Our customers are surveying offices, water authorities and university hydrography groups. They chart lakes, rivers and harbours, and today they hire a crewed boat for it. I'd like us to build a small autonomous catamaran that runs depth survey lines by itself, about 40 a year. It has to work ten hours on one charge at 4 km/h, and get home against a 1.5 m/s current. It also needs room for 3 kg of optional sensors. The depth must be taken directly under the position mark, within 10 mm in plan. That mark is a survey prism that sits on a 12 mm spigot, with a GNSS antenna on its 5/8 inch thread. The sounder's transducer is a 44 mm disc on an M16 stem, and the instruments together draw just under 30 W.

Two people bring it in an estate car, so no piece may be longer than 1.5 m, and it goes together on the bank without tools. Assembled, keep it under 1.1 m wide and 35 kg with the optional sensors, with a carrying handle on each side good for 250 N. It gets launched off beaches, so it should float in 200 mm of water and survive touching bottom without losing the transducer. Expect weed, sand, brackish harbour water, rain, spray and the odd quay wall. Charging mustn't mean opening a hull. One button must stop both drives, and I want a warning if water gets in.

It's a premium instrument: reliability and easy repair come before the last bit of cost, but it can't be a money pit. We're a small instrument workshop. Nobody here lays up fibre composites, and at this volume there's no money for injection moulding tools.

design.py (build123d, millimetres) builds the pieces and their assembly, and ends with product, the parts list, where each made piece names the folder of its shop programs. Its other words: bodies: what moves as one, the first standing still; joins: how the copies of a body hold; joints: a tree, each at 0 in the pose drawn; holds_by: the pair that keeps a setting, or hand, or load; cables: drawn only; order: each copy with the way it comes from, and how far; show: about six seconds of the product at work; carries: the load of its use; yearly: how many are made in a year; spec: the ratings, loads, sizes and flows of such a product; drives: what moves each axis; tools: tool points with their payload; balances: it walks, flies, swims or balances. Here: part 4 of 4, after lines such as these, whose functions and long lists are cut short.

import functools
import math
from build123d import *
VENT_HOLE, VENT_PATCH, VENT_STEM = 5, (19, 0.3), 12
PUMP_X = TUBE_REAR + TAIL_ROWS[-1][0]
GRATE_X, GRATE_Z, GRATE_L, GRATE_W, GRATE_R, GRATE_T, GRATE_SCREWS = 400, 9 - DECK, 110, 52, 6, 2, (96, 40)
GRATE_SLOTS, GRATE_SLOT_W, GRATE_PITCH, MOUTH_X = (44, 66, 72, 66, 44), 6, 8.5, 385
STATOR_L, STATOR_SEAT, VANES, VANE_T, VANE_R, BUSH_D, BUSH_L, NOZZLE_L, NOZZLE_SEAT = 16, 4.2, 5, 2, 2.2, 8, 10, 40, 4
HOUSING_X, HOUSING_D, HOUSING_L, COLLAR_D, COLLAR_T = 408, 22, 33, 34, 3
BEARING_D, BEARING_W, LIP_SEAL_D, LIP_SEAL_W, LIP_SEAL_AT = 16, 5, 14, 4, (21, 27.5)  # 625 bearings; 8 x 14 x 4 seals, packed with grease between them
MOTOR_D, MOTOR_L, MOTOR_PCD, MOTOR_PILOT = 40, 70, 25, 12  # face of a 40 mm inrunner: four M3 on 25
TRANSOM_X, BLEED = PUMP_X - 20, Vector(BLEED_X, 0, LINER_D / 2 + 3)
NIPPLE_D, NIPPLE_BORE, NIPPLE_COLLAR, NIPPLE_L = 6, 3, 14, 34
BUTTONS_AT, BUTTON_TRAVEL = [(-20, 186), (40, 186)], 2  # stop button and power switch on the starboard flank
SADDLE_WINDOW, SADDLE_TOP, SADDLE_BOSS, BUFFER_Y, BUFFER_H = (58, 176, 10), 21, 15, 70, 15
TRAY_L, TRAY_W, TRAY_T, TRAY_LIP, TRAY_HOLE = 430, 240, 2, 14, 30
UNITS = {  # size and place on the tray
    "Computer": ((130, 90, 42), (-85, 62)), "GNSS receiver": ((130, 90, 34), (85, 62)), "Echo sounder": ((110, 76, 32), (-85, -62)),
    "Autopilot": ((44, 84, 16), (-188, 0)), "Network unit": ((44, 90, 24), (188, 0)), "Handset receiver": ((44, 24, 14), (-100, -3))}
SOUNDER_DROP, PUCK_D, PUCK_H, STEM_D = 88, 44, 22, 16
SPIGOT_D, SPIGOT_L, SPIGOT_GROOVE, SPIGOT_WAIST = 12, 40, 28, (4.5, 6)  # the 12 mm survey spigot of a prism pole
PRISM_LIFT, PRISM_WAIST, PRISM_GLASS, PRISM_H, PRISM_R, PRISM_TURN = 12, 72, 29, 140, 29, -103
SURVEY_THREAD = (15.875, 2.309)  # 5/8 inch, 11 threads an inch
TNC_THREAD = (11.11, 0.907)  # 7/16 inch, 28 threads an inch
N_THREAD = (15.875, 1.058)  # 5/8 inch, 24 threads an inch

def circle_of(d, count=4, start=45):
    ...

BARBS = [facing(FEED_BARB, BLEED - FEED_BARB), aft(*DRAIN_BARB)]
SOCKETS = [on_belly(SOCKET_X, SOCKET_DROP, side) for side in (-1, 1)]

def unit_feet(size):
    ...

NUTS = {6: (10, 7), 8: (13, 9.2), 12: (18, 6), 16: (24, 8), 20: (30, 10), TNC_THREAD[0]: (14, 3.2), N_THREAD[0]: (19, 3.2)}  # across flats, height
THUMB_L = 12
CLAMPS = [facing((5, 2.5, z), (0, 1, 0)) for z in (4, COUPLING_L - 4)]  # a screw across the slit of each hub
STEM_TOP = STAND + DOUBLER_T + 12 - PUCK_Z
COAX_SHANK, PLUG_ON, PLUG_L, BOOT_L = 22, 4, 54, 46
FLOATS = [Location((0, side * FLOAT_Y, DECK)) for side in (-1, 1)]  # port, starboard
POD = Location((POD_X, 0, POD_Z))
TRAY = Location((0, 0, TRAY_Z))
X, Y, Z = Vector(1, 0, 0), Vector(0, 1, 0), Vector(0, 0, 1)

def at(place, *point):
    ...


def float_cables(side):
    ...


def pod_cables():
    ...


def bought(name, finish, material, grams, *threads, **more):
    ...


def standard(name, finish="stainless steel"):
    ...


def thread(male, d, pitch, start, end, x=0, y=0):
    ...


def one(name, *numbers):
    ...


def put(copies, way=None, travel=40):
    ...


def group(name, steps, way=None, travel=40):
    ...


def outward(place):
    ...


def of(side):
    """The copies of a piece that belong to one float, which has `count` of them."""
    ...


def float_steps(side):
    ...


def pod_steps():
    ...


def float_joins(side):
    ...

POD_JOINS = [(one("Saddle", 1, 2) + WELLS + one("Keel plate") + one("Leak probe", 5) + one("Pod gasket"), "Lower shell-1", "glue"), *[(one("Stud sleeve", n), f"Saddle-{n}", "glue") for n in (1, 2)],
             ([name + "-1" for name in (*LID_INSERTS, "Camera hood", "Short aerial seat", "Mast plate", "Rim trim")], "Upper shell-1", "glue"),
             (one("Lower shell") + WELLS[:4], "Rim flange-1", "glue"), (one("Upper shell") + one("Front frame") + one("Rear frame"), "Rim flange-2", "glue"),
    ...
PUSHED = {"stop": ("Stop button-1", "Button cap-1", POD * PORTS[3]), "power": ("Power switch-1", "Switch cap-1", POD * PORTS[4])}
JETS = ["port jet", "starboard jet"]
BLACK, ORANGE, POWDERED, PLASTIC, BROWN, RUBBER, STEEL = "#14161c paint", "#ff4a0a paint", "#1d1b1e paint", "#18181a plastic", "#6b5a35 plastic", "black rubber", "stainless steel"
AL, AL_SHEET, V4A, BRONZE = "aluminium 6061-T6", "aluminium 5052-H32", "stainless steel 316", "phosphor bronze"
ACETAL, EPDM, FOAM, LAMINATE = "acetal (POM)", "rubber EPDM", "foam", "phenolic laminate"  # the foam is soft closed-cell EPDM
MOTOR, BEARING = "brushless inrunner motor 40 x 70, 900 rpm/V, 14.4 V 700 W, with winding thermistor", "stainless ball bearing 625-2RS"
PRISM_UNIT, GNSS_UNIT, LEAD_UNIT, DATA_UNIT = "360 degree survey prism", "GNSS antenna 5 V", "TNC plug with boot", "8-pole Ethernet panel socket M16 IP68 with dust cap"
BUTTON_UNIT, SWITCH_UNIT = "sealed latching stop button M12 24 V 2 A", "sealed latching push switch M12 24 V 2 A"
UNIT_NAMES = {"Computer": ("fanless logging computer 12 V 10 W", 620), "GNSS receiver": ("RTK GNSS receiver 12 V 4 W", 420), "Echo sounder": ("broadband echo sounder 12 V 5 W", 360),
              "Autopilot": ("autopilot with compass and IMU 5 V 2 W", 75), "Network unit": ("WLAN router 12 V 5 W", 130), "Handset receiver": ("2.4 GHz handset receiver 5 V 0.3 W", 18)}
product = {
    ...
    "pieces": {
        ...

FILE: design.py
        "Socket nut": standard("ISO4035 M16x1.5"), "Panel nut": standard("ISO4035 M12x1"), "Mast nut": standard("ISO4035 M20x1.5"),
        "Drive pin": bought("coiled spring pin ISO 8750 2 x 14", STEEL, "stainless spring steel 301", 0.3), "Standoff": standard("STANDOFF M3x10"),
        "Bearing outer ring": bought(BEARING, STEEL, "stainless steel 420", 3.4), "Bearing inner ring": bought(BEARING, STEEL, "stainless steel 420", 1.5),
        "Pump ring": {"bought": "ORING 44x1.5", "material": "rubber NBR"}, "Stud ring": {"bought": "ORING 6x1.5", "material": "rubber NBR"},
        "Cap ring": bought("O-ring NBR 50 Shore A 135 x 3.5", RUBBER, "rubber NBR", 5), "Sole ring": bought("O-ring NBR 98 x 3", RUBBER, "rubber NBR", 3),  # both fitted with silicone grease
        "Nose foam": bought("closed-cell two-part buoyancy foam, 40 g a litre", "#e6d9a8 plastic", FOAM, 62), "Bulkhead bond": bought("two-part epoxy adhesive", PLASTIC, "resin", 4),
        "Bay gland": {"bought": "GLAND M12"}, "Cable bush": bought("flanged cable bush 16", PLASTIC, "PA6", 1),  # the middle gland has a two-hole seal
        "Port washer": bought("EPDM sealing washer 12 x 17 x 3", RUBBER, EPDM, 0.4), "Lid washer": bought("EPDM sealing washer 5 x 9.5 x 1.5", RUBBER, EPDM, 0.1),
        "Circlip": bought("circlip DIN 472 16 x 1", STEEL, "stainless spring steel 301", 0.7, flexible=True),
        "Lip seal": bought("radial lip seal 8 x 14 x 4 FKM", RUBBER, "rubber FKM", 1),
        "Thumb screw": bought("knurled screw DIN 653 M5 x 12", "blackened steel", V4A, 12, thread(True, 5, 0.8, 0, -THUMB_L)),
        "Knob": bought("star knob 46 with blind M8 bush and locking patch", PLASTIC, "PA6-GF30", 32, thread(False, 8, 1.25, 0, 12.5)),
        "Motor stator": bought(MOTOR, "#2b2d31 paint", AL, 290, *[thread(False, 3, 0.5, 0, -8, *place) for place in circle_of(MOTOR_PCD)]), "Motor rotor": bought(MOTOR, STEEL, V4A, 95),
        "Coupling": bought("clamping bellows coupling 16 x 24, bores 5 and 5, 1 N m", "aluminium", AL, 12,
                           *[{"male": False, "d": 2.5, "pitch": 0.45, "from": [5, -0.4, z], "to": [5, -6, z]} for place in CLAMPS for z in [place.position.Z]]),
        "Water jacket": bought("double-walled water jacket for a 40 mm motor, with elbows for 5 mm hose", STEEL, V4A, 80),
        **{name + " hose": bought("silicone hose 5 x 8, by the metre", "white rubber", "silicone", grams, flexible=True) for name, grams in (("Feed", 9), ("Drain", 7))},
        "Hose clip": bought("spring hose clip 8", STEEL, "stainless spring steel 301", 0.6, flexible=True),
        "Power socket": bought("XT90 socket 90 A with two signal pins", "yellow plastic", "PA6", 8), "Power plug": bought("XT90 plug 90 A with two signal pins", "yellow plastic", "PA6", 8),
        "Pack pad": bought("self-adhesive hook-and-loop pad 82 x 70", "black fabric", "fabric", 7, flexible=True),
        "Speed controller": bought("sensorless brushless speed controller 14.4 V 80 A with settable current limit", "#24406e paint", AL, 130),
        "Main switch": bought("solid-state DC switch 100 A with enable input", PLASTIC, "PA6-GF30", 55), "Main fuse": bought("MIDI fuse 30 A 32 V in its holder", "red plastic", "PA6-GF30", 30),
        "Leak probe": bought("bilge leak probe", "blue plastic", "ABS", 3),
        "Battery pack": bought("lithium-ion pack 14.4 V 17.5 Ah 40 A with protection board and thermistor", "#2a5db0 plastic", "PVC", 1700),
        "Battery strap": bought("hook-and-loop strap 25 x 360", "black fabric", "fabric", 9, flexible=True),
        "Cable gland": bought("cable gland M12 with spiral bend protector", PLASTIC, "PA6", 6),
        "Vent": bought("membrane vent M12 x 1", PLASTIC, "PA6", 2, thread(True, 12, 1, 0, -VENT_STEM)), "Vent patch": bought("self-adhesive membrane vent 19", "white plastic", "PET", 0.1, flexible=True),
        "Rim trim": bought("EPDM edge bead with a skirt of 9 mm, by the metre", RUBBER, EPDM, 60, flexible=True),
        "Buffer": bought("rubber buffer 15 x 15, M4 stud and M4 bush", RUBBER, "rubber NR", 7, thread(True, 4, 0.7, 0, -8), thread(False, 4, 0.7, BUFFER_H, BUFFER_H - 7)),
        **{name: bought(sold_as, "#3b3f46 paint", AL, grams, *[thread(False, 3, 0.5, 0, 7, *place) for place in unit_feet(UNITS[name][0])]) for name, (sold_as, grams) in UNIT_NAMES.items()},
        "Transducer": bought("stem transducer 80 to 120 kHz", PLASTIC, "PVC", 260, thread(True, STEM_D, 1.5, STEM_TOP - 20, STEM_TOP)),
        "Camera": bought("bullet network camera 12 V 2 W", PLASTIC, AL, 35),
        "Float socket": bought("8-pole hybrid panel socket M12 Y-coded IP67 6 A", "#2c2c2e paint", "brass C360", 18, thread(True, 12, 1, 0, -13), thread(True, 12, 1, PLUG_ON, PLUG_ON + 8)),
        "Float plug": bought("8-pole hybrid cable plug M12 Y-coded IP67 6 A", RUBBER, "PA6", 22, thread(False, 12, 1, 0, 9)),
        **{name + " socket": bought(kind + " bulkhead socket 50 ohm with O-ring", "nickel", "brass C360", grams, thread(True, *size, 0, -COAX_SHANK), thread(True, *size, PLUG_ON, PLUG_ON + 7))
           for name, kind, size, grams in (("Coax", "TNC", TNC_THREAD, 20), ("Aerial", "N", N_THREAD, 42))},
        "Coax nut": bought("TNC panel nut 7/16-28", "nickel", "brass C360", 2, thread(False, *TNC_THREAD, 0, NUTS[TNC_THREAD[0]][1])),
        "Aerial nut": bought("N panel nut 5/8-24", "nickel", "brass C360", 3, thread(False, *N_THREAD, 0, NUTS[N_THREAD[0]][1])),
        "Lead plug": bought(LEAD_UNIT, "nickel", "brass C360", 11, thread(False, *TNC_THREAD, 0, 8)), "Lead boot": bought(LEAD_UNIT, RUBBER, "PVC", 3),
        "Long aerial": bought("WLAN rod antenna 2.4 GHz 9 dBi, N", PLASTIC, "PA6-GF30", 190, thread(False, *N_THREAD, 0, 8)),
        "Short aerial": bought("whip antenna, TNC", PLASTIC, "PA6", 35, thread(False, *TNC_THREAD, 0, 8)),
        "Data socket": bought(DATA_UNIT, PLASTIC, "PA6", 14, thread(True, 16, 1.5, 0, -14)), "Dust cap": bought(DATA_UNIT, "#1c2a78 plastic", "PA6", 2),
        "Stop button": bought(BUTTON_UNIT, PLASTIC, "PA6", 8, thread(True, 12, 1, 0, -13)), "Button cap": bought(BUTTON_UNIT, "red plastic", "PA6", 1),
        "Power switch": bought(SWITCH_UNIT, PLASTIC, "PA6", 8, thread(True, 12, 1, 0, -13)), "Switch cap": bought(SWITCH_UNIT, PLASTIC, "PA6", 1),
        "Prism foot": bought(PRISM_UNIT, "#202126 plastic", AL, 230, {"male": False, "d": 5, "pitch": 0.8, "from": [0, 16, SPIGOT_GROOVE - PRISM_LIFT], "to": [0, SPIGOT_D / 2, SPIGOT_GROOVE - PRISM_LIFT]}),
        "Prism glass": bought(PRISM_UNIT, "copper", "glass", 105), "Prism head": bought(PRISM_UNIT, "#202126 plastic", AL, 190, thread(True, *SURVEY_THREAD, PRISM_H, PRISM_H + 14)),
        "GNSS base": bought(GNSS_UNIT, PLASTIC, AL, 200, thread(False, *SURVEY_THREAD, 0, 16)), "GNSS radome": bought(GNSS_UNIT, "#9be04a plastic", "ASA", 310),
    },
    "bodies": {"frame": [], **{name + " rotor": [copy for piece, count in (("Shaft", 1), ("Shaft spacer", 2), ("Drive pin", 1), ("Impeller", 1), ("Impeller nut", 1), ("Coupling", 1), ("Motor rotor", 1),
                                                                           ("Clamp screw", 2), ("Bearing inner ring", 2)) for copy in of(side)(piece, count)] for side, name in enumerate(JETS)},
               **{name + " cap": [cap] for name, (body, cap, place) in PUSHED.items()}},
    "joins": float_joins(0) + float_joins(1) + [[a, b, how] for copies, b, how in POD_JOINS for a in copies],
    "joints": [{"name": name, "type": "hinge", "on": "frame", "moves": name + " rotor", "at": list(at(place, HOUSING_X + BEARING_W, 0, 0)), "axis": [-1, 0, 0]} for name, place in zip(JETS, FLOATS)]
              + [{"name": name, "type": "slide", "on": "frame", "moves": name + " cap", "at": list(place.position), "axis": list(-outward(place)), "range": [0, BUTTON_TRAVEL], "holds_by": [body, cap]}
                 for name, (body, cap, place) in PUSHED.items()],
    # 900 rpm a volt gives 0.0106 N m an ampere: 0.4 N m at 40 A, and 0.49 at 46 A, where the controller limits the current on any pack voltage. That makes a jet of 9.4 m/s and 55 N.
    # About 1.2 litres a minute through the jacket take the motor's 85 W of loss, with the can some 15 K over the water.
    "drives": [{"joint": name, "by": of(side)("Motor stator") + of(side)("Motor rotor"), "rated": 0.4, "peak": 0.49, "speed": 12000 * 6} for side, name in enumerate(JETS)],
    "tools": [{"on": "Tray-1", "at": list(at(POD * TRAY, 0, 0, TRAY_T)), "payload_kg": 3}],
    "balances": True,  # it floats
    # Rails. In each float, 14.4 V 46 A from two packs: a 30 A fuse on each pack, plug behind the nose, harness, plug on the jet, main switch, speed controller, three phases to the motor.
    # The signal pins of both plugs carry the packs' thermistors, those on the jet the battery bay's leak probe too; they return by the minus pole.
    # A 2 mm pair taps the main switch's input for the float board. Its grey leads go to the controller's throttle input, the main switch's enable input, the motor's thermistor, the jet's socket and the aft leak probe.
    # The 8-pole cable: feed (14.4 V, fused at 5 A), minus, wake, enable, throttle, motor temperature, pack temperature, leak. The feed is dead until wake is tied to minus.
    # The pod's power switch does that, and so does the shore charger (16.8 V 4 A), which takes the same plug: the packs are charged with the float shut.
    # In the pod the power board joins both feeds and makes, from any pack voltage, 12 V 2.2 A for computer, GNSS receiver, echo sounder, network unit and camera; and 5 V 0.5 A for autopilot and handset receiver.
    # Enable comes from the autopilot's arming output through the stop button: either of them drops both main switches. The autopilot's 13-pole lead also carries both throttles and the floats' senses.
    # The pod's leak probe joins the port float's leak line on the power board.
    # The data socket on the lid goes to the network unit.
    # Coaxial leads: GNSS antenna to its receiver, long aerial to the network unit, short aerial to the handset receiver, transducer to the echo sounder.
    "cables": float_cables(0) + float_cables(1) + pod_cables(),
    "order": [*group("port float", float_steps(0)),
              *[step for n in (1, 2) for step in group(f"beam {n}", [put(one("Cross beam", n)), put(one("Beam core", n), Y, 440),
                                                                  put(one("Beam plug", 2 * n - 1), -Y), put(one("Beam plug", 2 * n), Y)], Z, 40)],
              *group("starboard float", float_steps(1), -Z, 40), put(one("Knob", 1, 2, 3, 4), Z, 20),
              {"group": "pod", "steps": pod_steps()}, {"put": ["@pod"], "path": [[0, 0, 33], [-45, 0, 0], [0, 0, 190]]},
              *[{"put": one("Knob", n), "path": [[0, 0, -20], [way * 520, 0, 0]]} for n, way in ((5, -1), (6, 1))],
              *[put(one("Float plug", n + 1), outward(place), 20) for n, place in enumerate(SOCKETS)],
              *group("post", [put(one("Mast post")), put(one("Mast wheel"), -Z, 35)], Z, 30), put(one("Prism foot") + one("Prism glass") + one("Prism head"), Z, 40),
              put(one("Thumb screw", 3), Y, 20), put(one("GNSS base") + one("GNSS radome"), Z, 20), put(one("Lead plug") + one("Lead boot"), Z, 12), put(one("Long aerial") + one("Short aerial"), Z, 15)],
    "show": [{"move": dict(zip(JETS, turns)), "seconds": seconds, "steady": True} for turns, seconds in (((1440, 1440), 2), ((2520, 1620), 1.2), ((3600, 2700), 1.6), ((3780, 3780), 1.2))],
    "carries": [{"on": one("Tray"), "newtons": 30}],
    "spec": {"size": [1320, 920, None], "grams": 27000, "volts": 14.4, "watts": 95, "run_hours": 10,
             "loads": [{"on": f"Grip-{n}", "newtons": 250, "way": [0, 0, 1]} for n in (1, 2)] + [{"joint": name, "newton_metres": 0.49} for name in JETS],
             "flows": [{"of": "water", "bar": 0.5, "in": list(at(place, MOUTH_X + 6, 0, GRATE_Z + 4)), "out": list(at(place, PUMP_X + STATOR_L + NOZZLE_L - 12, 0, 0)), "bore": 8} for place in FLOATS]
             + [{"of": "water", "bar": 0.5, "in": list(at(place, *BLEED)), "out": list(at(place * BARBS[1], 0, 0, NIPPLE_COLLAR)), "bore": 2} for place in FLOATS]},
}
